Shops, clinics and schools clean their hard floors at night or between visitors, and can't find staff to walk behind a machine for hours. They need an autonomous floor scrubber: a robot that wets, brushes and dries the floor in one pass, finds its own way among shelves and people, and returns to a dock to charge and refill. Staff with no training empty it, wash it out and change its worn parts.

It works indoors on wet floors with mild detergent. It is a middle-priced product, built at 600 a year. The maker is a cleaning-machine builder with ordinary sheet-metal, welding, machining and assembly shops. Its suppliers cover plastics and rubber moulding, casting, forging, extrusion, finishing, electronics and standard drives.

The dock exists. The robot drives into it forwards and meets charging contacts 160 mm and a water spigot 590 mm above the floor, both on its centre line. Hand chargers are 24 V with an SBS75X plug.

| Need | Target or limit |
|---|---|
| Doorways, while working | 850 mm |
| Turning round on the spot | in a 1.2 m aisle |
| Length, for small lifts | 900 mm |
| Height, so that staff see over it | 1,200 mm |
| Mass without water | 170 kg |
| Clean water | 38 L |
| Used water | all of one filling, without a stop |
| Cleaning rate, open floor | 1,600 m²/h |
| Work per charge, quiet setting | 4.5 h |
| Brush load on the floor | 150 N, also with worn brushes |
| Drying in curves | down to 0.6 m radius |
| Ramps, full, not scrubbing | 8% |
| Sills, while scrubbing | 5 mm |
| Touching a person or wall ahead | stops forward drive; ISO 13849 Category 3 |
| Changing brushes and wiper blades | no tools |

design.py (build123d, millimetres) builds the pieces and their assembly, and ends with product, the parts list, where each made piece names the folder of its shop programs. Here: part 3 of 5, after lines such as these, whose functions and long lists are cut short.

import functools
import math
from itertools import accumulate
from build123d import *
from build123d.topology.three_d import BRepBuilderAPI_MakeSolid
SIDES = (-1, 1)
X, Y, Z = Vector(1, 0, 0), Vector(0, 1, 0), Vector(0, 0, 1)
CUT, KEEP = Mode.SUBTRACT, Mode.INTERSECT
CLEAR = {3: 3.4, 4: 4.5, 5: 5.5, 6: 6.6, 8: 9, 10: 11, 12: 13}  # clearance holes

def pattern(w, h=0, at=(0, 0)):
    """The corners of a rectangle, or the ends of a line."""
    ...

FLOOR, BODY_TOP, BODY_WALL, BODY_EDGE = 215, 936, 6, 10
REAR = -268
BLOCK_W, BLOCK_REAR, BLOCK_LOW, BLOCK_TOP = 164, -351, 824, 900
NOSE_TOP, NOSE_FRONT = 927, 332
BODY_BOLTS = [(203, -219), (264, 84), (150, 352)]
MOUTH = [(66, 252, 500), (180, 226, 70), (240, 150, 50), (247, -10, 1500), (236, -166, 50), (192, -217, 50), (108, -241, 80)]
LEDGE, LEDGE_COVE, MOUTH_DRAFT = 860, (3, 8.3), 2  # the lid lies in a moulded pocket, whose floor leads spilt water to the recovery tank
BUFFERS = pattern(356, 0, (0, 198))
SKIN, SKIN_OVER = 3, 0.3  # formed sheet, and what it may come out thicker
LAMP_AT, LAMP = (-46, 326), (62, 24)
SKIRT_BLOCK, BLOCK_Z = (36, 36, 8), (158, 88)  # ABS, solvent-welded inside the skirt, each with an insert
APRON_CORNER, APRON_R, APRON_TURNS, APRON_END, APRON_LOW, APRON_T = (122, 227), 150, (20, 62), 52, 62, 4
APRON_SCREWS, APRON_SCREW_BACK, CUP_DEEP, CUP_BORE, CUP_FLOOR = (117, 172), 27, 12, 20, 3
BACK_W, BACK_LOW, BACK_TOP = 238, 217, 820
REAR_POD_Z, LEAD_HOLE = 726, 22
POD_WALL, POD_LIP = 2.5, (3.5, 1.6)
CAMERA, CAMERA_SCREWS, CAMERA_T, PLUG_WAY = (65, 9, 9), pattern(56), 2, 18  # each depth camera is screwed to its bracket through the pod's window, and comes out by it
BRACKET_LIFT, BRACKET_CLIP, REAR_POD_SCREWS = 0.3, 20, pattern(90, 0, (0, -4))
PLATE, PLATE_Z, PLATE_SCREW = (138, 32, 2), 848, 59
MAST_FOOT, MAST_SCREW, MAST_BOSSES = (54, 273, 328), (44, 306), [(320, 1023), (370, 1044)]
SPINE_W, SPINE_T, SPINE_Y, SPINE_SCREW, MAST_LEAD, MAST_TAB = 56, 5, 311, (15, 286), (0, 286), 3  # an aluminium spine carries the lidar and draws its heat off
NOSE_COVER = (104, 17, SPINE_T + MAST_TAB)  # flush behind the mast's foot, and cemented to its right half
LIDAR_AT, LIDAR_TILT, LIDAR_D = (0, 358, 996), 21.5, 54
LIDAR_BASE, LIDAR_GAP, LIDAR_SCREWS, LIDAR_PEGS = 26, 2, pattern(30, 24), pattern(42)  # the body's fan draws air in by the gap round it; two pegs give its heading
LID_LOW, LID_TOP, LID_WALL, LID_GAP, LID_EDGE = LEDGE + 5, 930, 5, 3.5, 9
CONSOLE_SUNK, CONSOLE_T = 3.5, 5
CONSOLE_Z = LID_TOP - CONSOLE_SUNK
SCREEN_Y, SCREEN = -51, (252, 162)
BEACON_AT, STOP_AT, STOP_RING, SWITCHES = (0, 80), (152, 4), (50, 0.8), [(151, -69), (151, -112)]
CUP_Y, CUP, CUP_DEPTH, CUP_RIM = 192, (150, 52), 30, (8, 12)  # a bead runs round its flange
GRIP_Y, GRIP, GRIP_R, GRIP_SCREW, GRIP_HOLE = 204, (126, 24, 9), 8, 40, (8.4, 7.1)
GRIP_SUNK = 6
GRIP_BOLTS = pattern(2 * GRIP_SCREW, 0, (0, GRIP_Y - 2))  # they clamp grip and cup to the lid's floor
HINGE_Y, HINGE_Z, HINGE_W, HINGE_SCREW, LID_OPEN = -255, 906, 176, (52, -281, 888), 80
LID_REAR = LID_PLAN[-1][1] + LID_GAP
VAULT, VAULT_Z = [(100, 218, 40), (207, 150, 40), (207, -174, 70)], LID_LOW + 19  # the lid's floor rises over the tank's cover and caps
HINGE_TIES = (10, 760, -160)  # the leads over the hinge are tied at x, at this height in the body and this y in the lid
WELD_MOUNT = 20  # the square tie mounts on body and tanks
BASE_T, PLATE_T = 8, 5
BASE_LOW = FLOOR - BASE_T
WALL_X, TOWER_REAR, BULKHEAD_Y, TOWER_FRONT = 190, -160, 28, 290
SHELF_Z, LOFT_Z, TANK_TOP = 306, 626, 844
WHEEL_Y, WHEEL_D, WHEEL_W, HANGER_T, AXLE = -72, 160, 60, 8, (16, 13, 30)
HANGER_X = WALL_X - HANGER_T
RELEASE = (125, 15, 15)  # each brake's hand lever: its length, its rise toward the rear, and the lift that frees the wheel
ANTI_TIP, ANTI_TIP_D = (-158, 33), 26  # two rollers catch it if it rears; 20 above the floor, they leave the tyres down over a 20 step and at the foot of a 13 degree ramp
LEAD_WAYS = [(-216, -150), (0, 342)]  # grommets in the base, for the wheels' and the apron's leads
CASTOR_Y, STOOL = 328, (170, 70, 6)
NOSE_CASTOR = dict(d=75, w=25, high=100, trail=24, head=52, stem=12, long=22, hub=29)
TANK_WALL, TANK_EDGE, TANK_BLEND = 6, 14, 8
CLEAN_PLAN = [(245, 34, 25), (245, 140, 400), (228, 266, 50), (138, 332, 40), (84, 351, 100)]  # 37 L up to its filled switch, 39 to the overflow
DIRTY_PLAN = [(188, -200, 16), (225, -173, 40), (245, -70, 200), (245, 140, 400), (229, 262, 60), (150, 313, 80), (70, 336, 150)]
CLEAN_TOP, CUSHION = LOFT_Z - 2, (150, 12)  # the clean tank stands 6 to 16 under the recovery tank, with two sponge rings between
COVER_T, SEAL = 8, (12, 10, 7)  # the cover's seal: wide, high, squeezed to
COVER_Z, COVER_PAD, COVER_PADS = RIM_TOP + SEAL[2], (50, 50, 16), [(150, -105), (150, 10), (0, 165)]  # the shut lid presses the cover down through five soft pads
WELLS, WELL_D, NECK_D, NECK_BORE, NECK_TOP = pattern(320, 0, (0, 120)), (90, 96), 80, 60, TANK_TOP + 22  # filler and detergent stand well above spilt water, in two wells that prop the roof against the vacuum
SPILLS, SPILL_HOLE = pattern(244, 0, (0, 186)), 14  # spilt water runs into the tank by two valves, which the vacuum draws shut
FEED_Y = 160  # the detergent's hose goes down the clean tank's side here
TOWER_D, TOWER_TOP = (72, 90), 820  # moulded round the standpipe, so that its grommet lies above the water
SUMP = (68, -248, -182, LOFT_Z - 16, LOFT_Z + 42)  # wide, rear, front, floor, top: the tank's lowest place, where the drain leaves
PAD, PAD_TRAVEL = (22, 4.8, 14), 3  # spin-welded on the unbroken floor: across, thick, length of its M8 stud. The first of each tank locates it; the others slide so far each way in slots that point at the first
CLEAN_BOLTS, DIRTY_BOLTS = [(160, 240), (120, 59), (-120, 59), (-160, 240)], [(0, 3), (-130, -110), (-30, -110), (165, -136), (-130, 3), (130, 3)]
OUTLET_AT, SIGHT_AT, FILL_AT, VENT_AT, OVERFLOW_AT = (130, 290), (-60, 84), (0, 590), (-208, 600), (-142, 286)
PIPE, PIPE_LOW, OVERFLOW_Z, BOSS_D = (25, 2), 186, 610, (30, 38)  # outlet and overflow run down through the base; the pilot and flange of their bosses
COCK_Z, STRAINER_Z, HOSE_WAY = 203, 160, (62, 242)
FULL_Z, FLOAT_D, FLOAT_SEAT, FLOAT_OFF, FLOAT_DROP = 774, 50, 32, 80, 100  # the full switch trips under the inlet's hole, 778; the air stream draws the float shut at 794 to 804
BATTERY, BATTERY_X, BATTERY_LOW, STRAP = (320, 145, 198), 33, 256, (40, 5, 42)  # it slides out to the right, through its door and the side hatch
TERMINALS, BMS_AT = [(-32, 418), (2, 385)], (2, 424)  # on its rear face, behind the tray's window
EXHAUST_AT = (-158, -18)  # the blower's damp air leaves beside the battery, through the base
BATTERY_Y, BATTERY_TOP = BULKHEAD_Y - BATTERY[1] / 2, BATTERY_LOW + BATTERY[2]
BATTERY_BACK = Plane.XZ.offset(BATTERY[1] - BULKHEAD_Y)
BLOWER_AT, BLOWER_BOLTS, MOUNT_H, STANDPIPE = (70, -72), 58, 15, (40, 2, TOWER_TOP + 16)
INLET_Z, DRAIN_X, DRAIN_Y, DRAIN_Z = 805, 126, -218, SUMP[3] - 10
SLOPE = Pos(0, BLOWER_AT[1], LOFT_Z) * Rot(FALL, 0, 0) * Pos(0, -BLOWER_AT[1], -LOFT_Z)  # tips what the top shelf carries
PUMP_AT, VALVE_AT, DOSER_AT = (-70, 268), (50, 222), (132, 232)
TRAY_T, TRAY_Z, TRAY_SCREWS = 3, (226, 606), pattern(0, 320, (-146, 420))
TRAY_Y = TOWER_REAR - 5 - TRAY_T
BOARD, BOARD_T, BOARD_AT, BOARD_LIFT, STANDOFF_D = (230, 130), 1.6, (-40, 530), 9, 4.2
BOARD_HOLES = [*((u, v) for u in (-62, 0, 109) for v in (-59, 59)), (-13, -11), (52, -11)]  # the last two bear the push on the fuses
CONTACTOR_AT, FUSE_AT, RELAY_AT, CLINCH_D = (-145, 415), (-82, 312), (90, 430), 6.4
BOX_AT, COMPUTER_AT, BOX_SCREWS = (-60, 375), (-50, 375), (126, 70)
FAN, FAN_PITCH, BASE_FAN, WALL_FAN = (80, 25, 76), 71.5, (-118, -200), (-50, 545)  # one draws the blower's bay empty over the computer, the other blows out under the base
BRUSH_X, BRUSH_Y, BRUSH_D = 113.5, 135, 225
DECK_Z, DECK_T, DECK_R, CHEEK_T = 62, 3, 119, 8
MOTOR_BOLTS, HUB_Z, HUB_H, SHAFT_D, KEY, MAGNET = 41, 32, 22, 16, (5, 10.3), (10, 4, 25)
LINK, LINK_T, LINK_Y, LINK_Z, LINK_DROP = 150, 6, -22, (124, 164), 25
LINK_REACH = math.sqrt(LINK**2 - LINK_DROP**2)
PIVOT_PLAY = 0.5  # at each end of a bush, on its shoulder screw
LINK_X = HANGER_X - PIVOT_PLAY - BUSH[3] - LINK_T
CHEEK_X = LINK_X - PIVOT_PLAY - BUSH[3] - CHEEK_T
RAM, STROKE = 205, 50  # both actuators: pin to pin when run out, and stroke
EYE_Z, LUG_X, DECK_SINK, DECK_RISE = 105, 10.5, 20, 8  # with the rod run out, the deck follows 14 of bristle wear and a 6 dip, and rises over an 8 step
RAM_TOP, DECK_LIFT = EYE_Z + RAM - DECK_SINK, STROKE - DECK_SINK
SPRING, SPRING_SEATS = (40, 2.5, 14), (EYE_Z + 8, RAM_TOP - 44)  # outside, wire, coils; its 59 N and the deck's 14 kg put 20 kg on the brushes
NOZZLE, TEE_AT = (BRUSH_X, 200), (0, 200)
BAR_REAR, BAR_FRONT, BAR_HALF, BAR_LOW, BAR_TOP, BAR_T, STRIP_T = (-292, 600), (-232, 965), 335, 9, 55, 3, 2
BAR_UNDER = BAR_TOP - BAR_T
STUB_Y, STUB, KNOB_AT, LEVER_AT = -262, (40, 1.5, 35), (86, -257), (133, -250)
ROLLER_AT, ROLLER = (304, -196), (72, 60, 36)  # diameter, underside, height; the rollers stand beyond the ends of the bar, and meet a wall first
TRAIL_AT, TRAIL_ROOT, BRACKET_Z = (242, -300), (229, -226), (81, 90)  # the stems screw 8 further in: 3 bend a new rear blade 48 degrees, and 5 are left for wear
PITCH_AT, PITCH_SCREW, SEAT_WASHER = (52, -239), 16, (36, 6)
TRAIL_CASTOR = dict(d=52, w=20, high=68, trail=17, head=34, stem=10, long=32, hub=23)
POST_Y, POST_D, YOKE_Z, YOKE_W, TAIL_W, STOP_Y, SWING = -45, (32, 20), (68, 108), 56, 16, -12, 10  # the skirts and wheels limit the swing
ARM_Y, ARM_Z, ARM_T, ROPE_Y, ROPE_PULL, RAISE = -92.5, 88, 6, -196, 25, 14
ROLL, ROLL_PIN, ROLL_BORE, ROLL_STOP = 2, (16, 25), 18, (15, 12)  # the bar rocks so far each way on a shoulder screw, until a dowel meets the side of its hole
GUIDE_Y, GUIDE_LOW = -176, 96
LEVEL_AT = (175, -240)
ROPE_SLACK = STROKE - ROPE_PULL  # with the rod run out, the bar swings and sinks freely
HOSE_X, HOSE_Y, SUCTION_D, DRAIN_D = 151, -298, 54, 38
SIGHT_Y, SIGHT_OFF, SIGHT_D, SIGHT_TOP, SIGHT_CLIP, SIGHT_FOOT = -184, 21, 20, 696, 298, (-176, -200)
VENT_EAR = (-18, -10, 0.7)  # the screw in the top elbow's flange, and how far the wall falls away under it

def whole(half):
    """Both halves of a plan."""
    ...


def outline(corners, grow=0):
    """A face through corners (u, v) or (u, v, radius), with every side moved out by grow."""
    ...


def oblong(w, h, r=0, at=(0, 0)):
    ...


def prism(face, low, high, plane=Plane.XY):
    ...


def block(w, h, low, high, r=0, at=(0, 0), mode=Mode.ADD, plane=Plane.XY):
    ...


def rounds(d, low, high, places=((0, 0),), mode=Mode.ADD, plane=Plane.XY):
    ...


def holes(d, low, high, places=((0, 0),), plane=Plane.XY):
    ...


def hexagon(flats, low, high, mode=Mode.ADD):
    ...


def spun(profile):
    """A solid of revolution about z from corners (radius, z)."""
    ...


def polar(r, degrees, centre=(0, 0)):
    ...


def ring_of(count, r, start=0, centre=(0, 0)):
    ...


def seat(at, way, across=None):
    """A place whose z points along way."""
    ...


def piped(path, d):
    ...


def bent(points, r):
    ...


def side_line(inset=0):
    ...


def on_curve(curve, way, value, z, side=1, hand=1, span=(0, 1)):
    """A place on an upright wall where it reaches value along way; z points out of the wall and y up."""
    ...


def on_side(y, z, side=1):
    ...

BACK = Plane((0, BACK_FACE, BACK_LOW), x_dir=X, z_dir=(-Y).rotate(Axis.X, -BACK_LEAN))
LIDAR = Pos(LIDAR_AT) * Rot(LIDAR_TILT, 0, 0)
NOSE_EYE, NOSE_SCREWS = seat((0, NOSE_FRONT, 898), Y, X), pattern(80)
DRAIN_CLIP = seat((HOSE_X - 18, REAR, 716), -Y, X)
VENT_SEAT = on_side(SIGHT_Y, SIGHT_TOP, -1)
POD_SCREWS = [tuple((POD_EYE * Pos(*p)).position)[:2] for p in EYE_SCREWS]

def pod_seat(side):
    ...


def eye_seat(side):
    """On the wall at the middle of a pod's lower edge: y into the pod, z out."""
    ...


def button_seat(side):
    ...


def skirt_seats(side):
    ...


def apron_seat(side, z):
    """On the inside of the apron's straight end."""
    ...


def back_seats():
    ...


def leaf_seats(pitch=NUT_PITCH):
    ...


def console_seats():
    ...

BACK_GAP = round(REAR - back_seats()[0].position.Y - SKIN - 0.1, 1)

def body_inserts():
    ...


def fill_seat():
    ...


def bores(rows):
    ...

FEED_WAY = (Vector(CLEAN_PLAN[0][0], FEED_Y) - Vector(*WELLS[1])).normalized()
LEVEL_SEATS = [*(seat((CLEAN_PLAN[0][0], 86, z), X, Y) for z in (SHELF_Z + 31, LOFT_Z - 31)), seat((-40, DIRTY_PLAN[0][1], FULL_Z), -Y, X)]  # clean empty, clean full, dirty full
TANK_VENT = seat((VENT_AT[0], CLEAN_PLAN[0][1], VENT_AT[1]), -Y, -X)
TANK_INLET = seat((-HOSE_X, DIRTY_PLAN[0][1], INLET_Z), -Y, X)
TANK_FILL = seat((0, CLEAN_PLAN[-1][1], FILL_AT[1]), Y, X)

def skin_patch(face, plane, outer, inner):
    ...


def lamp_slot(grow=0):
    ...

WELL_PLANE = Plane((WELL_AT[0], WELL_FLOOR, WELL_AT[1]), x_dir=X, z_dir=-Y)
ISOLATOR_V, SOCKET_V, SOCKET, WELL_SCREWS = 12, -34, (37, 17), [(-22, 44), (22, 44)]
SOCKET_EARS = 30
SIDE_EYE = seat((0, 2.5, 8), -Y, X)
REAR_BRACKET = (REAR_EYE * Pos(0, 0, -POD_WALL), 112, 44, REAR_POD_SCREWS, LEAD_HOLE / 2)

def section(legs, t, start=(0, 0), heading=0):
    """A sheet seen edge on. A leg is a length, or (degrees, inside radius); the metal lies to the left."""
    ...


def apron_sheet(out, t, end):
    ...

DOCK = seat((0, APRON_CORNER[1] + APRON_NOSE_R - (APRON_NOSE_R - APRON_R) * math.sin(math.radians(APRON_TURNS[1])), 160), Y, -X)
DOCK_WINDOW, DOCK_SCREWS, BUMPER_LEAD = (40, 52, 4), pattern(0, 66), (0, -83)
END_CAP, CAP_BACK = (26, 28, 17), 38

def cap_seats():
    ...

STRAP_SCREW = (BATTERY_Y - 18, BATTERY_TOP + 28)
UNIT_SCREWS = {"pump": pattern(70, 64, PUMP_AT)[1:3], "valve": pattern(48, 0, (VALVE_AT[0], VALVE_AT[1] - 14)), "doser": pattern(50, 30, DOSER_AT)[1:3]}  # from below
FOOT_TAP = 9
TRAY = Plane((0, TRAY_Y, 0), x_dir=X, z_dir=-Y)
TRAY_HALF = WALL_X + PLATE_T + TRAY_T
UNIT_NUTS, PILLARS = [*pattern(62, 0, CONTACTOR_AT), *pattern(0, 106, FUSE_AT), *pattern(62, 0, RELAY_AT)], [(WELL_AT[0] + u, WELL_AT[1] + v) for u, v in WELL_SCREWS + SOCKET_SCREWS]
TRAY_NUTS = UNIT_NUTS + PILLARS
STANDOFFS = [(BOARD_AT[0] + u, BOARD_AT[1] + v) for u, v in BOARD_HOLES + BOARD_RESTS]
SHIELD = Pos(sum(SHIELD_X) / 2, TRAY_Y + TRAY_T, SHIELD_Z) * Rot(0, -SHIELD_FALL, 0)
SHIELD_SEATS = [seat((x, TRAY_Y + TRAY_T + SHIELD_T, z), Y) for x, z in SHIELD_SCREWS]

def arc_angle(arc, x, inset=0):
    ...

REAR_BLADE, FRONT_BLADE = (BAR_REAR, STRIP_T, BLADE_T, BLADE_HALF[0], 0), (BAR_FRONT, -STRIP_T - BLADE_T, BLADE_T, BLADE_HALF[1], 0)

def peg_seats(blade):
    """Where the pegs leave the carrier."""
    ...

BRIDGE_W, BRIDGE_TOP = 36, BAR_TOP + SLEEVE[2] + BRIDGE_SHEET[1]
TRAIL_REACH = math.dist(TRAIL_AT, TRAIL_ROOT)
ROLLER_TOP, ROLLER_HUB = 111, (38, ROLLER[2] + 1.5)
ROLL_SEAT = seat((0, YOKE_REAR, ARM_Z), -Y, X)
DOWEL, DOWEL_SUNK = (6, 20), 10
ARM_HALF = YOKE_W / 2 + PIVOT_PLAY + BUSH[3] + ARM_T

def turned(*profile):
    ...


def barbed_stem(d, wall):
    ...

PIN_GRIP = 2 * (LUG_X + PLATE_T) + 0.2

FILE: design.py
def actuator_case():
    """Hangs from its rear pin at the origin, with the tube downward and the motor behind it."""
    block(44, 82, -44, -14, 22, (0, -19))
    rounds(34, -102, -44, [(0, -38)])
    rounds(33, -138, -44)
    holes(20.2, -138, -40)


def make_deck_actuator():
    with BuildPart() as case:
        actuator_case()
        block(20, 24, -10, 10, 0, (0, -2), plane=Plane.YZ)
        holes(6.3, -10, 10, plane=Plane.YZ)
    return case.part


def make_squeegee_actuator():
    with BuildPart() as case:
        block(36, 70, -138, -134, 8)
        actuator_case()
        holes(CLEAR[5], -138, -134, pattern(0, 56))
    return case.part


def make_actuator_rod():
    with BuildPart() as rod:
        rounds(20, -RAM - 10, -94)
        holes(6.3, -10, 10, [(0, -RAM)], Plane.YZ)
    return rod.part


def make_deck_spring():
    (d, wire, coils), long = SPRING, SPRING_SEATS[1] - SPRING_SEATS[0]
    with BuildPart() as spring:
        helix = Edge.make_helix(long / coils, long, (d - wire) / 2)
        add(Solid.sweep(Face(Wire.make_circle(wire / 2, Plane(helix @ 0, z_dir=helix % 0))), helix, is_frenet=True))
        block(2 * d, 2 * d, 0, long, mode=KEEP)
    return spring.part


def make_eye_bolt():
    with BuildPart() as eye:
        rounds(6, -ARM_T, 0)
        rounds(12, 0, 3)
        rounds(16, -2.5, 2.5, [(0, 10)], plane=Plane.YZ)
        holes(8, -3, 3, [(0, 10)], Plane.YZ)
    return eye.part


KNUCKLE = (HINGE_Y, HINGE_Z)


def make_hinge_leaf():
    with BuildPart() as leaf:
        block(BLOCK_W - 22, 48, BLOCK_TOP, BLOCK_TOP + 2, 4, (0, HINGE_Y - 24))
        holes(11, -60, 60, [KNUCKLE], Plane.YZ)
        for low in (-70, 60):
            rounds(10, low, low + 10, [KNUCKLE], plane=Plane.YZ)
        rounds(5, -60, 60, [KNUCKLE], plane=Plane.YZ)
        holes(CLEAR[5], BLOCK_TOP, BLOCK_TOP + 2, whole([HINGE_SCREW[:2]]))
    return leaf.part


def make_hinge_flap():  # one smooth hood covers the knuckles
    heel = [polar(r, 180 + math.degrees(math.asin(drop / r)) - LID_OPEN, KNUCKLE) for r, drop in ((13, 1), (13, HINGE_Z - BLOCK_TOP - 2), (4.5, 3))]  # meets the leaf when the lid is open
    with BuildPart() as flap:
        add(prism(outline([(LID_REAR, 872), (LID_REAR, 914, 2), *heel, (HINGE_Y + 4, HINGE_Z), (LID_REAR - 2, 911), (LID_REAR - 2, 872)]), -HINGE_W / 2, HINGE_W / 2, Plane.YZ))
        rounds(10, -HINGE_W / 2, HINGE_W / 2, [KNUCKLE], plane=Plane.YZ)
        for low in (-71.2, 59.8):
            holes(10.6, low, low + 11.4, [KNUCKLE], Plane.YZ)
        holes(5.05, -60, 60, [KNUCKLE], Plane.YZ)
        block(26, 50, -LID_REAR - 1, -LID_REAR + 3, 8, (0, HINGE_SCREW[2] - 12), CUT, Plane.XZ)  # the console's leads pass here
        bores([(p, CLEAR[5], 3) for p in leaf_seats()])
    return flap.part


# ---------------------------------------------------------------- bought: air and water
def ribbed(path, d, bore, pitch, cuff, end_cuff):
    """A corrugated hose with a plain cuff at each end."""
    count = round((path.length - cuff - end_cuff) / pitch)
    step = (path.length - cuff - end_cuff) / count
    rows = [(0, d - 5), *((cuff + step * (k + f), d - dip) for k in range(count) for f, dip in ((0, 5), (0.3, 0), (0.7, 0))), (path.length - end_cuff, d - 5), (path.length, d - 5)]
    circle = lambda s, size: Wire.make_circle(size / 2, Plane(path @ (s / path.length), x_dir=(path % (s / path.length)).cross(Vector(0.3, 1, 0.9)), z_dir=path % (s / path.length)))
    outer, inner = [circle(*row) for row in rows], [circle(s, bore) for s, _ in [rows[0], *rows[1::3], rows[-1]]]
    walls = [face for rings in (outer, inner) for two in zip(rings, rings[1:]) for face in Shell.make_loft(two, ruled=True).faces()]
    return Solid(Shell([*walls, Face(outer[0], inner[:1]), Face(outer[-1], inner[-1:])]))


CUFF_WAY = Vector(-HOSE_X, HOSE_Y - STUB_Y, -52).normalized()
CUFF_KNEE = Vector(0, STUB_Y, 146)


def make_suction_hose():
    low = CUFF_KNEE + CUFF_WAY * (-HOSE_X / CUFF_WAY.X)
    with BuildPart() as hose:
        add(ribbed(bent([(-HOSE_X, HOSE_Y, 778), low, CUFF_KNEE + CUFF_WAY * 42], 42), SUCTION_D, 43.6, 8.4, 3, 3))
    return hose.part


def elbow(points, r, d, bore):
    path = bent(points, r)
    with BuildPart() as pipe:
        add(piped(path, d))
        add(piped(path, bore), mode=CUT)
    return pipe.part


def make_squeegee_cuff():
    return elbow([(0, STUB_Y, BAR_TOP + 3), CUFF_KNEE, CUFF_KNEE + CUFF_WAY * 60], 26, 46, STUB[0] - 0.2)


def make_inlet_elbow():
    return elbow([(-HOSE_X, HOSE_Y, 758), (-HOSE_X, HOSE_Y, INLET_Z), (-HOSE_X, -150, INLET_Z)], 25, 46, 40)


INLET_KNEE = Vector(-HOSE_X, -138, INLET_Z)
INLET_WAY = (Y - Z).normalized()


def make_inlet_bend():  # throws the jet down into the basket; its sill lies 11 above the full level
    return elbow([INLET_KNEE - Y * 28, INLET_KNEE, INLET_KNEE + INLET_WAY * 28], 28, 52, 45.9)


DRAIN_KNEE = Vector(DRAIN_X, DRAIN_Y, 186)
DRAIN_FOOT = Vector(HOSE_X + 18, HOSE_Y, 150)
EXHAUST_FROM = (SLOPE * Pos(BLOWER_AT[0] - 162, BLOWER_AT[1], LOFT_Z - PLATE_T - MOUNT_H - 40)).position


def weld_flange(pilot, flange, flats):
    """The foot of a spin-weld fitting as welded: pilot, flange, and the hexagon that drives it."""
    rounds(pilot, -TANK_WALL, 0)
    rounds(flange, 0, 4)
    hexagon(flats, 4, 9)


def make_drain_spigot():  # ends flush with the sump's floor
    with BuildPart() as spigot:
        weld_flange(32, 44, 36)
        rounds(32, 9, 34)
        holes(26, -TANK_WALL, 34)
    return spigot.part


def make_switch_boss():  # the level switch screws in on its O-ring
    with BuildPart() as boss:
        weld_flange(25, 36, 27)
        holes(16, -TANK_WALL, 9)
    return boss.part


def make_spill_valve():  # its umbrella stands 1.5 open, and is drawn flat on the roof by the vacuum
    r = SPILL_HOLE / 2
    with BuildPart() as valve:
        add(spun([(0, -TANK_WALL - 3), (r - 1, -TANK_WALL - 3), (r + 0.3, -TANK_WALL), (r + 0.3, 1.5), (0, 1.5)]))
        holes(7, -TANK_WALL - 3, 1.5, ring_of(4, r - 0.5))
        add(spun([(0, 1.5), (13, 1.5), (13, 2), (0, 4)]))
    return valve.part


def make_tank_boss():
    with BuildPart() as boss:
        weld_flange(*BOSS_D, 32)
        rounds(31, 9, 18)
        holes(PIPE[0], -TANK_WALL, 18)
    return boss.part


def elbow_mouth(d):
    return Pos(d + 12, 0, 12 + d / 2)


def tank_elbow(d):
    reach, _, high = elbow_mouth(d).position
    with BuildPart() as fitting:
        weld_flange(d + 4, d + 16, d + 11)
        rounds(d + 8, 9, d + 17)
        rounds(d + 5, 0, reach, [(0, high)], plane=Plane.YZ)
        holes(d / 2 + 1, -TANK_WALL, high)
        holes(d / 2 + 1, -2, reach, [(0, high)], Plane.YZ)
    return fitting.part


def make_tank_pad():
    d, thick, long = PAD
    with BuildPart() as pad:
        rounds(d, 0, thick)
        rounds(8, thick, thick + long)
        holes(3, 2, thick, pattern(15))  # for the spinning tool's pins
    return pad.part


def make_exhaust_hose():
    x, y = EXHAUST_AT
    return elbow([EXHAUST_FROM, (x, EXHAUST_FROM.Y, EXHAUST_FROM.Z), (x, y, 495), (x, y, BASE_LOW - 4)], 35, 34, 30.4)


def make_hose_clamp():
    with BuildPart() as clamp:
        rounds(35.4, 0, 9)
        for s in SIDES:  # the ears for the pliers
            block(10, 0.8, 0, 9, 0, (-20, s * 6))
        holes(33.8, 0, 9)
    return clamp.part


DRAIN_TOP = seat((HOSE_X + 2, HOSE_Y, 730), Vector(HOSE_X + 2, HOSE_Y, 730) - DRAIN_FOOT)


def make_drain_hose():
    with BuildPart() as hose:
        add(ribbed(bent([DRAIN_TOP.position, DRAIN_FOOT, DRAIN_KNEE, (DRAIN_X, DRAIN_Y, DRAIN_Z)], 28), DRAIN_D + 1, 30.4, 9, 3, 24))
    return hose.part


CUFF_LONG = 68


def make_drain_cuff():  # its soft neck is pinched while the hose is lowered
    return turned((13, -14), (16, -14), (16, 0), (24, 0), (24, 30), (20, 32), (18, 32), (18, CUFF_LONG), (16, CUFF_LONG), (16, 32), (13, 28))


def make_drain_cap():  # a cup with a rib to pull it by
    with BuildPart() as cap:
        add(spun([(0, -16), (15.6, -16), (16.2, -13), (16.2, 0), (18, 0), (18, 1), (15, 1), (15, -14), (0, -14)]))
        block(3, 20, -14, -6, 1)
    return cap.part


def hose_clip(d, off, aside, wide):
    """A spring clip on a wall (z out of it) that holds an upright hose."""
    with BuildPart() as clip:
        rounds(d + 2, -wide / 2, wide / 2, [(aside, off)], plane=Plane.XZ)
        block(abs(aside) + 22, 1, -wide / 2, wide / 2, 0, (aside / 2, 0.5), plane=Plane.XZ)
        block(1, off, -wide / 2, wide / 2, 0, (aside + 10.5, off / 2), plane=Plane.XZ)
        block(0.8 * d + 2, 0.3 * d, -wide / 2, wide / 2, 0, (aside, off + 0.45 * d), plane=Plane.XZ)
        holes(d, -wide, wide, [(aside, off)], Plane.XZ)
        block(0.8 * d, d, -wide, wide, 0, (aside, off + d / 2), CUT, Plane.XZ)
        holes(CLEAR[5], 0, 1)
        holes(10.5, 1, 2 * off)  # the screw goes in through here
    return clip.part


def make_level_tube():
    top, foot = (on_side(SIGHT_Y, SIGHT_TOP - 16, -1) * Pos(0, 0, SIGHT_OFF)).position, Vector(*SIGHT_FOOT, BASE_LOW - 15)
    knee = Vector(top.X, top.Y, foot.Z)
    return elbow([top, knee, foot + (knee - foot).normalized() * 14], 45, SIGHT_D, 13.3)


def barb_elbow(stem, wall, reach, long, bore, ear=False):
    with BuildPart() as fitting:
        add(piped(bent([(0, 0, 0), (0, 0, reach), (0, -long, reach)], 9), 14))
        barbed_stem(stem, wall)
        if ear:
            u, v, fall = VENT_EAR
            with BuildSketch():
                SlotCenterPoint((u / 2, v / 2), (u, v), 22)
            extrude(amount=3)
            rounds(9, -fall, 0, [(u, v)])
            holes(CLEAR[5], -fall, 3, [(u, v)])
        else:
            rounds(24, 0, 3)
        add(piped(bent([(0, 0, -18), (0, 0, reach), (0, -long, reach)], 9), bore), mode=CUT)
    return fitting.part


def make_stem_elbow():
    with BuildPart() as fitting:
        rounds(6.05, -12, 0)
        block(20, 11, 0, 11, 3, (4.5, 0))
        holes(4, -12, 5.5)
        holes(6.1, 0, 15, [(0, 5.5)], Plane.YZ)
    return fitting.part


def push_fitting(ways):
    with BuildPart() as fitting:
        barbed_stem(13, DECK_T + 0.2)
        hexagon(17, 0, 5)
        block(15, 15, 5, 22, 3)
        rounds(14, -20 if ways > 1 else 0, 20, [(0, 14)], plane=Plane.YZ)
        if ways > 1:
            rounds(14, -20, 0, [(0, 14)], plane=Plane.XZ)
            holes(6, -20, 0, [(0, 14)], Plane.XZ)
        else:
            holes(5, -8, 14)
        holes(6.1, -20 if ways > 1 else 0, 20, [(0, 14)], Plane.YZ)
    return fitting.part


def make_stop_cock():  # shuts the tank off while the strainer is open, or empties it there
    low = STRAINER_Z - COCK_Z
    with BuildPart() as cock:
        add(spun([(7, low - 10), (10, low - 10), (10, low), (15, low), (18, low + 4), (18, 0), (PIPE[0] / 2 - 0.03, 0), (PIPE[0] / 2 - 0.03, PIPE_LOW - COCK_Z), (7, PIPE_LOW - COCK_Z)]))
        rounds(14, -26, -14, [(0, -27)], plane=Plane.XZ)
        block(10, 40, -38, -26, 4, (0, -27), plane=Plane.XZ)
    return cock.part


def make_strainer():  # its bowl unscrews downward, behind the apron's window
    with BuildPart() as strainer:
        add(spun([(10, 0), (16, 0), (21, -4), (21, -64, 8), (0, -64), (0, -60), (17, -60), (17, -12), (10, -12)]))
        rounds(14, 19, 30, [(0, -18)], plane=Plane.XZ)
        holes(6, 10, 30, [(0, -18)], Plane.XZ)
    return strainer.part


def make_detergent_reservoir():
    r, high = NECK_D / 2, NECK_TOP - CLEAN_TOP
    with BuildPart() as bottle:
        add(spun([(0, 0), (r, 0, 4), (r, high, 4), (NECK_BORE / 2, high), (NECK_BORE / 2, high - 6), (r - 1.5, high - 6), (r - 1.5, 1.5, 3), (0, 1.5)]))
        block(20, 10, -11, 0, 3, (5, 0))
        holes(4, -6, 2)
        holes(6.1, 0, 15, [(0, -6)], Plane.YZ)
    return bottle.part


def make_filler_cap():
    r = NECK_BORE / 2
    with BuildPart() as cap:
        add(spun([(0, 0), (r - 4, 0), (r - 4, -12), (r - 1, -12), (r + 0.3, -8), (r + 0.3, 0), (r + 7, 0), (r + 7, 3), (0, 3)]))
        block(50, 5, 3, 11, 2)
        holes(2, 0, 3, [(0, 12)])
    return cap.part


def make_well_collar():
    bore, rim = NECK_D / 2 - 0.5, WELL_D[0] / 2 + 0.5
    return turned((bore, -20), (rim - 1, -20), (rim, -17), (rim, 0), (rim + 4, 0), (rim + 4, 2), (bore, 2))


def footed(screws, w, h):
    block(w, h, 0, 2, 4)
    holes(CLEAR[5], 0, 2, screws)


def foot_taps(name, at):
    return [(x - at[0], y - at[1]) for x, y in UNIT_SCREWS[name]]


def make_water_pump():
    with BuildPart() as pump:
        block(84, 76, 0, 2, 4)
        rounds(12, 2, FOOT_TAP, foot_taps("pump", PUMP_AT))
        holes(5, 0, FOOT_TAP, foot_taps("pump", PUMP_AT))
        block(60, 24, 2, 12)
        rounds(44, -55, 15, [(0, 30)], plane=Plane.YZ)
        block(50, 52, 15, 50, 8, (0, 30), plane=Plane.YZ)
    return pump.part


def make_water_valve():
    with BuildPart() as valve:
        block(60, 26, 0, FOOT_TAP, 4, (0, -14))
        holes(5, 0, FOOT_TAP, foot_taps("valve", VALVE_AT))
        block(34, 24, 2, 26, 3, (0, -14))
        rounds(26, 26, 50, [(0, -14)])
        rounds(14, -28, 0, [(0, -14)])
    return valve.part


def make_detergent_doser():
    with BuildPart() as doser:
        block(60, 40, 0, FOOT_TAP, 4)
        holes(5, 0, FOOT_TAP, foot_taps("doser", DOSER_AT))
        block(40, 44, -20, 0, 12, (0, 28), plane=Plane.XZ)
        rounds(28, 0, 34, [(0, 28)], plane=Plane.XZ)
    return doser.part


def make_blower():  # hangs under its inlet flange
    with BuildPart() as blower:
        add(spun([(19.96, 0), (72, 0, 5), (72, -72, 10), (46, -72), (46, -140, 8), (0, -140), (0, -90.1), (6.03, -90.1), (6.03, -60), (64, -60), (64, -20), (18, -20), (18, -15), (19.96, -15)]))
        for a in (90, 210, 330):
            add(Rot(0, 0, a) * prism(outline(oblong(26, 18, 8, (BLOWER_BOLTS + 18, 0))), -3, 0))
        holes(CLEAR[5], -3, 0, ring_of(3, BLOWER_BOLTS + 22, 90))
        rounds(38, -20, -18.5)
        holes(10, -20, -18.5, [(0, 0), *ring_of(6, 12)])  # inlet guard
        rounds(56, -160, -62, [(0, -40)], plane=Plane.YZ)  # foam-lined exhaust
        rounds(32, -182, -160, [(0, -40)], plane=Plane.YZ)
        holes(29, -182, -50, [(0, -40)], Plane.YZ)
        for w, h in ((30, 2), (2, 30)):  # outlet guard
            block(w, h, -162, -160, 0, (0, -40), plane=Plane.YZ)
    return blower.part


def make_blower_impeller():
    with BuildPart() as impeller:
        rounds(120, -44, -42)
        rounds(12, -90, -36)
        for a in range(0, 360, 45):
            add(Rot(0, 0, a) * prism(outline([(20, 0), (50, 30), (49, 31), (19, 1)]), -42, -24))
    return impeller.part


FLOAT_RISE = FLOAT_DROP + (FLOAT_D - math.sqrt(FLOAT_D ** 2 - FLOAT_SEAT ** 2)) / 2


def make_float_cage():  # on the standpipe's top; the ball lies far below the air stream
    port, low = (-FLOAT_OFF, 0), -FLOAT_DROP - FLOAT_D
    with BuildPart() as cage:
        block(FLOAT_OFF + 62, 62, 0, 22, 31, (-FLOAT_OFF / 2, 0))
        block(FLOAT_OFF + 56, 56, 3, 19, 28, (-FLOAT_OFF / 2, 0), CUT)
        rounds(STANDPIPE[0] + 8, -12, 0)
        holes(STANDPIPE[0] - 0.2, -12, 0)
        holes(FLOAT_SEAT, 0, 3, [(0, 0), port])
        rounds(4, low, 0, ring_of(6, FLOAT_D / 2 + 3, 30, port))
        rounds(62, low - 3, low, [port])
    return cage.part


def make_debris_basket():  # pulls off the inlet together with the bend
    with BuildPart() as basket:
        block(90, 110, -80, 32, 10, (12, 55))
        block(88, 108, -79, 32, 9, (12, 55), CUT)
        holes(51.9, -2, 1, plane=Plane.XZ)
        for k in range(7):
            block(70, 5, -80, -79, 2, (12, 16 + 13 * k), CUT)
    return basket.part


# ---------------------------------------------------------------- bought: electrics
def make_battery():
    with BuildPart() as battery:
        block(*BATTERY[:2], BATTERY_LOW, BATTERY_TOP, 8, (BATTERY_X, BATTERY_Y))
        fillet(battery.edges().group_by(Axis.Z)[-1], 4)
        holes(8, -14, 0, TERMINALS, BATTERY_BACK)
    return battery.part


def make_battery_pad():  # on the door, which squeezes it from 3 to 2
    with BuildPart() as pad:
        block(80, 100, -3, 0, 5)
    return pad.part


def make_fan():
    side, deep, bore = FAN
    with BuildPart() as fan:
        block(side, side, 0, deep, 4)
        holes(bore, 0, deep)
        holes(CLEAR[4], 0, deep, pattern(FAN_PITCH, FAN_PITCH))
        rounds(32, 0, deep)
        for k in range(-3, 4):  # finger guard; the rotor is drawn as its hub
            block(bore, 2, deep - 2, deep, 0, (0, 10 * k))
    return fan.part


def finned_box(deep):  # on a side wall
    with BuildPart() as box:
        footed(pattern(*BOX_SCREWS), BOX_SCREWS[0] + 12, 100)
        block(112, 100, 2, deep, 3)
        for k in range(-4, 5):
            block(6, 100, deep - 6, deep, 0, (11 * k, 0), CUT)
    return box.part


def tray_unit(high, deep, across=62, upward=0):
    with BuildPart() as unit:
        footed(pattern(across, upward), max(across + 12, 20), max(upward + 12, 20))
        block(46, high, 2, deep, 5)
    return unit.part


def panel_unit(thread, long, *head):
    """A control in a round hole: its threaded barrel below the panel's face and its head above."""
    return turned((0, -long), (thread / 2, -long), (thread / 2, 0), *head)


def make_beacon_lens():
    ribs = [(27 - 0.2 * k - dip, 4 * k + f) for k in range(10) for f, dip in ((0, 0), (3, 0.8))]
    return turned((29.5, 0), (27.3, 48, 6), (0, 49), (0, 46), (24.8, 44), *ribs[::-1])


def make_stop_button_head():
    with BuildPart() as head:
        add(spun([(0, 16), (18.5, 16), (18.5, 26, 3), (0, 27)]))
        holes(4, 16, 27, ring_of(16, 19.6))
    return head.part


def console_switch(keyed=False):
    with BuildPart() as switch:
        add(spun([(0, -30), (11, -30), (11, 0), (14.5, 0), (13.5, 3), (10, 3), (10, 4), (0, 4)]))
        if keyed:
            block(9, 2, -8, 4, mode=CUT)
    return switch.part


def make_isolator():
    with BuildPart() as switch:
        add(spun([(0, -36), (11, -36), (11, 0), (23, 0), (22, 10, 3), (0, 10)]))
        grip = [(-22, -16, 13), (-22, 16, 13), (22, 8, 8), (22, -8, 8)]
        add(prism(outline(grip), 10, 26))
        add(prism(outline(grip, -3), 25, 26), mode=CUT)
    return switch.part


def make_charge_socket():  # SBS75X pattern: the charger's plug links the two pilot contacts between the poles
    with BuildPart() as socket:
        block(SOCKET[0] - 0.4, SOCKET[1] - 0.4, -24, 22, 1)
        block(SOCKET[0] + 6, SOCKET_EARS + 11, 0, 2, 2)
        holes(CLEAR[5], 0, 2, pattern(0, SOCKET_EARS))
        for s in SIDES:
            block(12, 11, 8, 22, 1, (s * 10, 0), CUT)
            holes(4, 8, 22, [(0, s * 3.5)])
    return socket.part


def make_display():
    with BuildPart() as display:
        block(SCREEN[0] + 12, SCREEN[1] + 12, -3, 0, 6)
        block(SCREEN[0] - 20, SCREEN[1] - 10, -16, -3, 4)
    return display.part


def make_status_lamp():
    place = on_side(*LAMP_AT)
    with BuildPart() as lamp:
        add(place.inverse() * skin_patch(lamp_slot(-0.1), Plane.YZ, -0.8, SKIN - 0.1))
        rounds(18, -12, -2)
    return lamp.part


def make_depth_camera():  # looks along +z from z = 0
    w, h, deep = CAMERA
    with BuildPart() as unit:
        block(w, h, -deep, 0, 2)
        holes(0.5 * h, -1, 0, [(-0.3 * w, 0), (0, 0), (0.3 * w, 0)])
        holes(CLEAR[3], -deep, 0, CAMERA_SCREWS)
    return unit.part


def make_lidar():
    with BuildPart() as unit:
        add(spun([(0, -24), (LIDAR_D / 2, -24, 22), (LIDAR_D / 2, LIDAR_BASE), (0, LIDAR_BASE)]))
        holes(3, LIDAR_BASE - 9, LIDAR_BASE, LIDAR_SCREWS)
        rounds(2.96, LIDAR_BASE, LIDAR_BASE + 4, LIDAR_PEGS)
    return unit.part


def make_nose_camera():
    with BuildPart() as unit:
        add(prism(outline([(-20, 0), (-12, 40, 4), (16, 30, 4), (20, 0)]), -47, 47, Plane.YZ))
        holes(CLEAR[5], 0, 4, NOSE_SCREWS)
        holes(11, 4, 44, NOSE_SCREWS)
        holes(12, 33, 44, [(-24, 1), (0, 1), (24, 1)])
    return unit.part


def make_dock_contacts():  # flush in the apron, so that the bumper has its whole travel
    w, h, r = DOCK_WINDOW
    with BuildPart() as unit:
        block(w - 1, h - 1, -16, -0.5, r)
        block(16, 80, -13, -APRON_T - 0.15, 4)
        for s in SIDES:
            block(12, 44, -0.5, 0.5, 2, (s * 10, 0))
        holes(5, -13, -APRON_T, DOCK_SCREWS)
    return unit.part


def tie_mount(stem=0, wide=14):  # the tie goes under its bridge; the cable lies along x
    with BuildPart() as mount:
        block(wide, wide, 0, 1.5, 2)
        block(9, 6, 1.5, 4.5)
        block(5, 6, 1.5, 3.2, mode=CUT)
        if stem:
            barbed_stem(stem, BODY_WALL + 1)
    return mount.part


def make_bumper():
    with BuildPart() as strip:
        add(prism(section(*apron_sheet(15, 15, CAP_BACK - END_CAP[0] / 2)), APRON_LOW + 2, APRON_LOW + 28))
        fillet([e for e in strip.edges().filter_by(Axis.Z, reverse=True) if e.length > 20], 4)
    return strip.part


def make_bumper_cap():
    with BuildPart() as cap:
        block(*END_CAP[:2], 0, END_CAP[2], 4)
        fillet(cap.edges().group_by(Axis.Z)[-1], 2)
        block(14, 16, 5, END_CAP[2], 3, mode=CUT)
        holes(CLEAR[5], 0, 5)
    return cap.part


# ---------------------------------------------------------------- where every copy stands
HOME = [Pos(0, 0, 0)]


def up(points, z):
    return [Pos(x, y, z) for x, y in points]


def down(points, z):
    return [seat((x, y, z), -Z, X) for x, y in points]


def out(places, by):
    return [place * Pos(0, 0, by) for place in places]


def sloped(places):
    return [SLOPE * place for place in places]


def behind(places, by):
    return [place * Pos(0, 0, -by) * Rot(180, 0, 0) for place in places]


def lengthwise(x, t, y=0, z=0):
    """A left and a right plate that stand along y, from x outward."""
    return [Pos(x if s > 0 else -x - t, y, z) * Plane.YZ.location for s in SIDES]


def crosswise(y):
    """A plate that stands across, with its front face at y."""
    return [Pos(0, y, 0) * Plane.XZ.location]


def on_tray(points, by=0):
    return [TRAY.location * Pos(u, v, by) for u, v in points]


def wheel_in(castor, d, high, trail, **_):
    return castor * seat((0, -trail, d / 2 - high), X)


WHEELS = [seat((s * WALL_X, WHEEL_Y, WHEEL_D / 2), X * s, Y) for s in SIDES]
CASTOR = Pos(0, CASTOR_Y, NOSE_CASTOR["high"])
TRAILS = [Pos(s * TRAIL_AT[0], TRAIL_AT[1], TRAIL_CASTOR["high"]) for s in SIDES]
BRUSHES, ROLLERS = pattern(2 * BRUSH_X, 0, (0, BRUSH_Y)), whole([ROLLER_AT])[::-1]
LINK_ENDS = [(s, z) for s in SIDES for z in LINK_Z]
FRAME_PIVOTS = [seat((s * HANGER_X, LINK_Y, z), -X * s) for s, z in LINK_ENDS]

DECK_PIVOTS = [seat((s * (CHEEK_X + CHEEK_T), LINK_Y + LINK_REACH, z - LINK_DROP), X * s) for s, z in LINK_ENDS]
ARM_PIVOTS = [seat((s * YOKE_W / 2, ARM_Y, ARM_Z), X * s) for s in SIDES]
PIVOTS = {"frame": FRAME_PIVOTS, "deck": DECK_PIVOTS, "arm": ARM_PIVOTS}
DECK_RAM = Pos(0, BRUSH_Y, RAM_TOP)
ROPE_RAM = Pos(0, ROPE_Y, FLOOR + 138) * Rot(0, 0, 90)
PINS = [seat((-LUG_X - PLATE_T, BRUSH_Y, z), X, across) for z, across in ((RAM_TOP, Z), (EYE_Z, -Y))]
BOXES = [seat((-WALL_X - PLATE_T, *BOX_AT), -X, -Y), seat((WALL_X + 2 * PLATE_T, *COMPUTER_AT), X, Y)]
FANS = [*down([BASE_FAN], BASE_LOW), seat((WALL_X + PLATE_T, *WALL_FAN), X, Y)]
POLES = [BATTERY_BACK.location * Pos(*p) for p in TERMINALS]
BOARD_SEAT = on_tray([BOARD_AT], BOARD_LIFT)[0]
CONSOLE_TOP = CONSOLE_Z + CONSOLE_T
BLOWER_Z = LOFT_Z - PLATE_T - MOUNT_H
BLOWER_EARS = ring_of(3, BLOWER_BOLTS + 22, 90, BLOWER_AT)
TANK_PADS = {"clean": down(CLEAN_BOLTS, SHELF_Z), "recovery": sloped(down(DIRTY_BOLTS, LOFT_Z))}
REAR_POD = BACK.location * Pos(0, REAR_POD_Z - BACK_LOW, SKIN_OVER / 2)
CUPS = out([apron_seat(s, z) for s in SIDES for z in APRON_SCREWS], -CUP_DEEP)
SKIRT_BLOCKS = [p * Pos(0, z - BASE_LOW) * Rot(180, 0, 0) for s in SIDES for p, heights in zip(skirt_seats(s), (BLOCK_Z, BLOCK_Z, BLOCK_Z[:1])) for z in heights]
LEVERS = whole([LEVER_AT])[::-1]
SIGHT_KNEE = (on_side(SIGHT_Y, BASE_LOW, -1) * Pos(0, 0, SIGHT_OFF)).position
SIGHT_ELBOW = seat((*SIGHT_FOOT, BASE_LOW), -Z, (SIGHT_KNEE - Vector(*SIGHT_FOOT, BASE_LOW)).cross(Z))
POD_BRACKETS = out([eye_seat(s) for s in SIDES], BRACKET_LIFT)
CAMERAS = [*(p * SIDE_EYE for p in POD_BRACKETS), REAR_POD * REAR_BRACKET[0]]


def on_wall(side, y, z, along):
    return "Side wall-1" if side < 0 else "Door wall-1", seat((side * (WALL_X + PLATE_T), y, z), X * side, along)


def on_base(x, y, along):
    return "Base plate-1", seat((x, y, FLOOR), Z, along)


def on_tank(x, y, z):
    """Upright on a tank's wall, at the place nearest to x and y."""
    tank, plan = ("Recovery tank-1", DIRTY_PLAN) if z > LOFT_Z else ("Clean tank-1", CLEAN_PLAN)
    at = outline(whole(plan)).outer_wire().closest_points(Vector(x, y))[0]
    return tank, seat(at + Z * z, Vector(x, y) - at, Z)


def inside(y, z, side, sunk=0, turn=0):
    """On the inside of the body's flank, which a cover's seat may sink; a mount spans the hollow wall by its edges."""
    wall = side_line(BODY_WALL + sunk)
    sag = max(wall.distance_to((on_curve(wall, Y, y, 0) * Pos(s * WELD_MOUNT / 2, 0)).position) for s in SIDES)
    return "Body-1", behind([on_curve(wall, Y, y, z, side)], sag - 0.04)[0] * Rot(0, 0, turn)


def inside_rear(x, z, along):
    return "Body-1", seat((x, REAR + BODY_WALL, z), Y, along)


def on_pocket(x, z):
    """Inside the body, on the front of the lid's pocket."""
    spot, draft = Vector(x, MOUTH[0][1] + 20), math.tan(math.radians(MOUTH_DRAFT))
    at = outline(whole(MOUTH), 1.77 + BODY_WALL - (BODY_TOP + 4 - z) * draft).outer_wire().closest_points(spot)[0]
    return "Body-1", seat(at + Z * z, (spot - at).normalized() - Z * draft, (spot - at).cross(Z))


HANDS = ("left", "right")
TIES = {"dock 1": on_base(-234, -60, Y), "dock 2": on_base(-228, 200, Y), "dock 3": on_base(-118, 330, X), "bumper": on_base(118, 330, X),
        "logic": ("Electronics tray-1", seat((-180, TRAY_Y, 450), -Y, Z)), "bus": on_wall(-1, -124, 525, Y), "computer": on_wall(1, -126, 500, Z),
        **{f"{hand} beam": ("Cross member-1", seat((s * 80, WHEEL_Y - 22 - BASE_T, 190), -Y, X)) for hand, s in zip(HANDS, SIDES)},
        **{f"left {k}": tie for k, tie in enumerate([on_wall(-1, -124, 606, Y), on_wall(-1, 21, 530, Z), on_wall(-1, 21, 335, Z), on_base(-208, 80, Y), on_base(-208, 170, Y)], 1)},
        **{f"right {k}": tie for k, tie in enumerate([*(("Electronics tray-1", seat((TRAY_HALF, -149, z), X, Z)) for z in (500, 310)), *(on_base(212, y, Y) for y in (-80, 20, 170))], 1)},
        "shelf": ("Tank shelf-1", seat((98, 196, SHELF_Z - PLATE_T), -Z, X))}
# Tape does not hold on polyethylene: there the tie mounts are welded on. The body carries its own leads, which part from the frame at their plugs.
WELD_TIES = {"feed high": on_tank(260, FEED_Y, 520), "feed low": on_tank(260, FEED_Y, 350), "level low": on_tank(260, 112, 345), "level high": on_tank(260, 112, 540), "full": on_tank(-54, REAR, 690),
             **{f"{hand} lamp {k}": inside(-170, z, s, turn=90) for hand, s in zip(HANDS, SIDES) for k, z in ((1, 540), (2, 400))},
             "buttons 1": inside_rear(34, 690, Z), "buttons 2": inside_rear(34, 795, Z),
             "rear 1": inside_rear(76, 682, X), "rear 2": inside(-170, 660, 1), "rear 3": inside(-106, 590, 1, SKIN, 90),
             "screen 1": inside_rear(76, 717, X), "screen 2": inside(-232, 717, 1), "screen 3": inside(-77, 712, 1, SKIN, 90),
             "across 1": inside(-232, 738, -1), "across 2": inside_rear(-76, 738, X), "across 3": inside_rear(76, 738, X), "across 4": inside(-232, 738, 1), "across 5": inside(-55, 712, 1, SKIN, 90),
             "pod": inside(-33, 712, 1, SKIN, 90),
             "nose 1": on_pocket(125, LEDGE + 26), "nose 2": inside(140, 785, 1, SKIN), "nose 3": inside(-11, 712, 1, SKIN, 90),
             "lidar 1": on_pocket(150, LEDGE + 13), "lidar 2": inside(140, 763, 1, SKIN), "lidar 3": inside(11, 712, 1, SKIN, 90)}

PLACES = {
    "Base plate": [Pos(0, 0, BASE_LOW)],
    "Side wall": lengthwise(WALL_X, PLATE_T)[:1],
    "Door wall": lengthwise(WALL_X, PLATE_T)[1:],
    "Battery door": lengthwise(WALL_X + PLATE_T, PLATE_T)[1:],
    "Battery pad": [seat((WALL_X + PLATE_T, BATTERY_Y, (BATTERY_LOW + BATTERY_TOP) / 2), X, Y)],
    "Bulkhead": crosswise(BULKHEAD_Y + PLATE_T),
    "Tank shelf": [Pos(0, 0, SHELF_Z - PLATE_T)],
    "Top shelf": sloped([Pos(0, 0, LOFT_Z - PLATE_T)]),
    "Wheel hanger": lengthwise(HANGER_X, HANGER_T),
    "Cross member": crosswise(WHEEL_Y - 22),
    "Swing stop": crosswise(STOP_Y + BASE_T),
    "Centring guide": crosswise(GUIDE_Y + BASE_T),
    "Castor stool": [CASTOR],
    "Actuator lug": lengthwise(LUG_X, PLATE_T, BRUSH_Y, RAM_TOP),
    "Swing post": [Pos(0, POST_Y, 0)],
    "Apron post": out([apron_seat(s, 0) for s in SIDES], -CUP_DEEP - BASE_T),
    "Screw cup": CUPS,
    "Dock contacts": [DOCK],
    "Bumper cap": cap_seats(),
    "Lead grommet": down(LEAD_WAYS, BASE_LOW),
    **dict.fromkeys(("Wheel stator", "Wheel rotor", "Wheel tyre"), WHEELS),
    "Axle nut": behind(WHEELS, HANGER_T),
    "Brake lever": [seat(p.position, X, (-Y).rotate(Axis.X, -RELEASE[1])) for p in out(WHEELS, 2.5)],
    **dict.fromkeys(("Anti-tip stud", "Anti-tip roller"), [seat((s * HANGER_X, *ANTI_TIP), -X * s) for s in SIDES]),
    **dict.fromkeys(("Nose castor head", "Nose castor fork"), [CASTOR]),
    "Nose castor wheel": [wheel_in(CASTOR, **NOSE_CASTOR)],
    "Castor nut": out([CASTOR], STOOL[2]),
    "Deck plate": [Pos(0, 0, DECK_Z)],
    "Deck cheek": lengthwise(CHEEK_X, CHEEK_T, LINK_Y + LINK_REACH),
    "Deck lug": lengthwise(LUG_X, PLATE_T, BRUSH_Y),
    "Deck link": [lengthwise(LINK_X, LINK_T, LINK_Y, z)[s > 0] * Rot(0, 0, -math.degrees(math.asin(LINK_DROP / LINK))) for s, z in LINK_ENDS],
    "Pivot bush": {name: out(row, PIVOT_PLAY) for name, row in PIVOTS.items()},
    "Pivot screw": PIVOTS,
    **dict.fromkeys(("Brush motor", "Brush shaft"), up(BRUSHES, DECK_Z + DECK_T)),
    "Brush hub": up(BRUSHES, HUB_Z),
    "Magnet": up([p for at in BRUSHES for p in ring_of(3, MAGNET[2], 90, at)], HUB_Z),
    "Hub washer": down(BRUSHES, HUB_Z),
    "Brush": up(BRUSHES, 0),
    "Deck actuator": [DECK_RAM],
    "Deck actuator rod": out([DECK_RAM], DECK_SINK),
    "Deck spring": [Pos(0, BRUSH_Y, SPRING_SEATS[0])],
    "Squeegee actuator": [ROPE_RAM],
    "Squeegee actuator rod": out([ROPE_RAM], ROPE_SLACK),
    "Clevis pin": PINS,
    "E-clip": out(PINS, PIN_GRIP + 0.03),
    "Nozzle": [Pos(s * NOZZLE[0], NOZZLE[1], DECK_Z + DECK_T) * Rot(0, 0, 90 + s * 90) for s in SIDES],
    "Water tee": up([TEE_AT], DECK_Z + DECK_T),
    "Yoke bush": [Pos(0, POST_Y, YOKE_Z[0] - 1.5), *down([(0, POST_Y)], YOKE_Z[1] + 1.5)],
    "Roll block": out([ROLL_SEAT], ROLL_PIN[1] / 2),
    "Roll bush": [*out([ROLL_SEAT], 0.1), *behind([ROLL_SEAT], 0.1 - ROLL_PIN[1])],
    "Roll screw": [ROLL_SEAT],
    "Roll dowel": [ROLL_SEAT * Pos(*ROLL_STOP, -DOWEL_SUNK)],
    "Wide washer": {"post": down([(0, POST_Y)], YOKE_Z[0] - 1.7), "rollers": up(ROLLERS, ROLLER_TOP)},
    "Post screw": down([(0, POST_Y)], YOKE_Z[0] - 3.7),
    "Squeegee arm": [Pos(0, 0, BAR_TOP)],
    "Arm cheek": lengthwise(ARM_HALF - ARM_T, ARM_T),
    "Eye bolt": [Pos(0, ROPE_Y, BAR_TOP + ARM_T)],
    "Bar top": [Pos(0, 0, BAR_UNDER)],
    "Suction stub": [Pos(0, STUB_Y, BAR_UNDER)],
    "Lever bridge": [Pos(x, y, BAR_TOP) * Rot(0, 0, arc_angle(BAR_REAR, x, 28)) for x, y in LEVERS],
    "Lever sleeve": up(LEVERS, BAR_TOP),
    "Clamping lever": [Pos(x, y, BRIDGE_TOP) * Rot(0, 0, turn) for (x, y), turn in zip(LEVERS, (160, 20))],
    "Weld stud": up(whole([KNOB_AT]), BAR_TOP),
    "Spherical washer": up(whole([KNOB_AT]), BAR_TOP + ARM_T),
    "Arm knob": up(whole([KNOB_AT]), BAR_TOP + ARM_T + SEAT_WASHER[1]),
    "Pitch screw": up(whole([PITCH_AT]), BAR_TOP),
    "Pitch nut": up(whole([PITCH_AT]), BAR_TOP + ARM_T),
    "Bubble level": up([LEVEL_AT], BAR_TOP),
    "Peg": {"rear": out(peg_seats(REAR_BLADE), -7.6), "front": out(peg_seats(FRONT_BLADE), -7.6)},
    "Roller post": up(ROLLERS, 0),
    "Tip roller": up(ROLLERS, ROLLER[1]),
    "Dome nut": up(ROLLERS, ROLLER_TOP + 2),
    "Castor bracket": [Pos(s * TRAIL_AT[0], TRAIL_AT[1]) * Rot(0, 0, s * math.degrees(math.asin((TRAIL_AT[0] - TRAIL_ROOT[0]) / TRAIL_REACH))) for s in SIDES],
    **dict.fromkeys(("Squeegee castor head", "Squeegee castor fork"), TRAILS),
    "Squeegee castor wheel": [wheel_in(p, **TRAIL_CASTOR) for p in TRAILS],
    "Jam nut": up(whole([TRAIL_AT])[::-1], BRACKET_Z[0] - 5),
    "Castor knob": up(whole([TRAIL_AT])[::-1], BRACKET_Z[1]),
    "Tank pad": TANK_PADS,
    "Tank washer": {name: out(pads, PLATE_T) for name, pads in TANK_PADS.items()},
    "Tank cushion": up(WELLS, CLEAN_TOP),
    "Spill valve": up(SPILLS, TANK_TOP),
    "Switch boss": LEVEL_SEATS[2:],
    "Full switch": out(LEVEL_SEATS[2:], 9),
    "Tank nut": {name: out(pads, PLATE_T + 2) for name, pads in TANK_PADS.items()},
    "Tank insert": down(whole(BODY_BOLTS), FLOOR),
    "Tank boss": down([OUTLET_AT, OVERFLOW_AT], SHELF_Z),
    "Outlet pipe": up([OUTLET_AT], PIPE_LOW),
    "Overflow pipe": up([OVERFLOW_AT], PIPE_LOW),
    "Stop cock": up([OUTLET_AT], COCK_Z),
    "Strainer": up([OUTLET_AT], STRAINER_Z),
    "Detergent reservoir": [seat((*WELLS[1], CLEAN_TOP), Z, FEED_WAY)],
    "Well collar": up(WELLS, TANK_TOP),
    "Filler cap": up(WELLS, NECK_TOP),
    "Drain spigot": down([(DRAIN_X, DRAIN_Y)], SUMP[3]),
    "Level elbow": [seat((*SIGHT_AT, SHELF_Z), -Z, -X)],
    "Tank elbow": [TANK_VENT],
    "Level switch": out(LEVEL_SEATS[:2], 3),
    "Tank grommet": [TANK_FILL, *LEVEL_SEATS[:2]],
    "Inlet grommet": [TANK_INLET],
    "Hose clamp": [Pos(DRAIN_X, DRAIN_Y, DRAIN_Z - 16), seat(EXHAUST_FROM - X * 4, -X)],
    "Fill coupling": out([fill_seat()], 1),
    "Standpipe grommet": sloped(up([BLOWER_AT], TOWER_TOP)),
    "Standpipe": sloped(up([BLOWER_AT], BLOWER_Z - 15)),
    "Float cage": sloped(up([BLOWER_AT], STANDPIPE[2])),
    "Float ball": sloped([Pos(BLOWER_AT[0] - FLOAT_OFF, BLOWER_AT[1], STANDPIPE[2] - FLOAT_DROP - FLOAT_D / 2)]),
    "Debris basket": [Pos(-HOSE_X, -158, INLET_Z)],
    **dict.fromkeys(("Blower", "Blower impeller"), sloped(up([BLOWER_AT], BLOWER_Z))),
    "Rubber mount": sloped(up(BLOWER_EARS, BLOWER_Z)),
    "Water pump": up([PUMP_AT], FLOOR),
    "Water valve": up([VALVE_AT], FLOOR),
    "Detergent doser": up([DOSER_AT], FLOOR),
    "Battery stool": down([(0, BATTERY_Y - 15)], BATTERY_LOW),
    "Battery frame": [Pos(0, BATTERY_Y, BATTERY_LOW)],
    "Battery strap": [Pos(0, STRAP_SCREW[0], BATTERY_TOP)],
    "Main fuse": [POLES[1]],
    "Terminal bolt": out(POLES[:1], 2),
    "Fan": FANS,
    "Fan screw": [fan * Pos(u, v, FAN[1]) for fan in FANS for u, v in pattern(FAN_PITCH, FAN_PITCH)],
    "Standoff": on_tray(STANDOFFS, -TRAY_T),
    "Control board": [BOARD_SEAT],
    "Drip shield": [SHIELD],
    "Shield screw": SHIELD_SEATS,
    "Board screw": on_tray(STANDOFFS[:len(BOARD_HOLES)], BOARD_LIFT + BOARD_T),
    "Contactor": on_tray([CONTACTOR_AT]),
    "Fuse block": on_tray([FUSE_AT]),
    "Edge relay": on_tray([RELAY_AT]),
    "Wheel drive": BOXES[:1],
    "Computer": BOXES[1:],
    "Tie mount": [place for _, place in TIES.values()],
    "Weld mount": [place for _, place in WELD_TIES.values()],
    "Push mount": {"body": [seat((s * HINGE_TIES[0], REAR + BODY_WALL + 0.5, HINGE_TIES[1]), Y, Z) for s in SIDES],
                   "lid": [seat((s * HINGE_TIES[0], HINGE_TIES[2], VAULT_Z + LID_WALL + 0.5), Z, Y) for s in SIDES]},
    "Clinch nut": behind(on_tray(TRAY_NUTS), TRAY_T),
    "Pillar": on_tray(PILLARS),
    "Isolator": [WELL_PLANE.location * Pos(6, ISOLATOR_V)],
    "Charge socket": [WELL_PLANE.location * Pos(6, SOCKET_V)],
    "Rear pod": [REAR_POD],
    "Left pod": [pod_seat(-1)],
    "Right pod": [pod_seat(1)],
    "Camera bracket": POD_BRACKETS,
    "Rear camera bracket": [REAR_POD],
    "Depth camera": CAMERAS,
    "Sensor screw": {"sides": [p * Pos(*q) for p in CAMERAS[:2] for q in CAMERA_SCREWS], "rear": [CAMERAS[2] * Pos(*q) for q in CAMERA_SCREWS], "lidar": [LIDAR * Pos(*q, LIDAR_BASE + SPINE_T) for q in LIDAR_SCREWS]},
    "Mast plate": [Pos(0, 0, NOSE_TOP - BODY_WALL - 0.1 - PLATE_T)],
    "Nose camera": [NOSE_EYE],
    "Lidar": [LIDAR],
    "Pod screw": {"sides": behind([pod_seat(s) * Pos(s * u, v) for s in SIDES for u, v in POD_SCREWS], BODY_WALL + 0.5), "rear": behind([REAR_POD * Pos(*p) for p in REAR_POD_SCREWS], SKIN + SKIN_OVER / 2)},
    "Mast screw": [seat((POD_WALL, *p), X) for p in MAST_BOSSES],
    "Nose cover": [Pos(0, MAST_FOOT[1] - NOSE_COVER[1] / 2, NOSE_TOP)],
    "Handle button": [button_seat(s) for s in SIDES],
    "Status lamp": [on_side(*LAMP_AT, -1) * Rot(0, 0, 180), on_side(*LAMP_AT)],
    "Rear plate": [seat((0, BLOCK_REAR, PLATE_Z), -Y, X)],
    "Cover spacer": out(back_seats(), -SKIN - BACK_GAP),
    "Skirt stay": [p for s in SIDES for p in skirt_seats(s)[:2]],
    "Skirt bracket": [skirt_seats(s)[2] for s in SIDES],
    "Skirt block": SKIRT_BLOCKS,
    "Drain cuff": [DRAIN_TOP],
    "Drain cap": out([DRAIN_TOP], CUFF_LONG),
    "Drain clip": [DRAIN_CLIP],
    "Tube clip": [on_side(SIGHT_Y, SIGHT_CLIP, -1)],
    "Vent elbow": [VENT_SEAT],
    "Stem elbow": [VENT_SEAT * seat((0, 0, -BODY_WALL - 3.8), -Z, -X)],
    "Foot elbow": [SIGHT_ELBOW],
    "Tank seal": [Pos(0, 0, LEDGE)],
    **dict.fromkeys(("Tank cover", "Cover seal"), [Pos(0, 0, COVER_Z)]),
    "Cover pad": up(whole(COVER_PADS), COVER_Z + COVER_T),
    "Lid buffer": up(BUFFERS, LEDGE),
    **dict.fromkeys(("Console", "Console seal"), [Pos(0, 0, CONSOLE_Z)]),
    "Display": [Pos(0, SCREEN_Y, CONSOLE_Z)],
    "Beacon base": up([BEACON_AT], CONSOLE_TOP),
    "Beacon lens": up([BEACON_AT], CONSOLE_TOP + 2),
    **dict.fromkeys(("Stop button", "Stop button head"), up([STOP_AT], CONSOLE_TOP + STOP_RING[1])),
    "Stop ring": up([STOP_AT], CONSOLE_TOP),
    "Key switch": up(SWITCHES[:1], CONSOLE_TOP),
    "Console switch": up(SWITCHES[1:], CONSOLE_TOP),
    "Panel nut": {"console": down([BEACON_AT, STOP_AT, *SWITCHES], CONSOLE_Z), "well": [WELL_PLANE.location * Pos(6, ISOLATOR_V, -POD_WALL) * Rot(180, 0, 0)]},
    "Grip cup": [Pos(0, CUP_Y, LID_TOP)],
    "Lid grip": [Pos(0, GRIP_Y - 2, LID_TOP - GRIP_SUNK)],
    "Grip spacer": down(GRIP_BOLTS, LID_TOP - CUP_DEPTH),
    "Grip screw": down(GRIP_BOLTS, VAULT_Z),
    "Insert": {"body": body_inserts(), "lid": console_seats(), "skirts": SKIRT_BLOCKS},
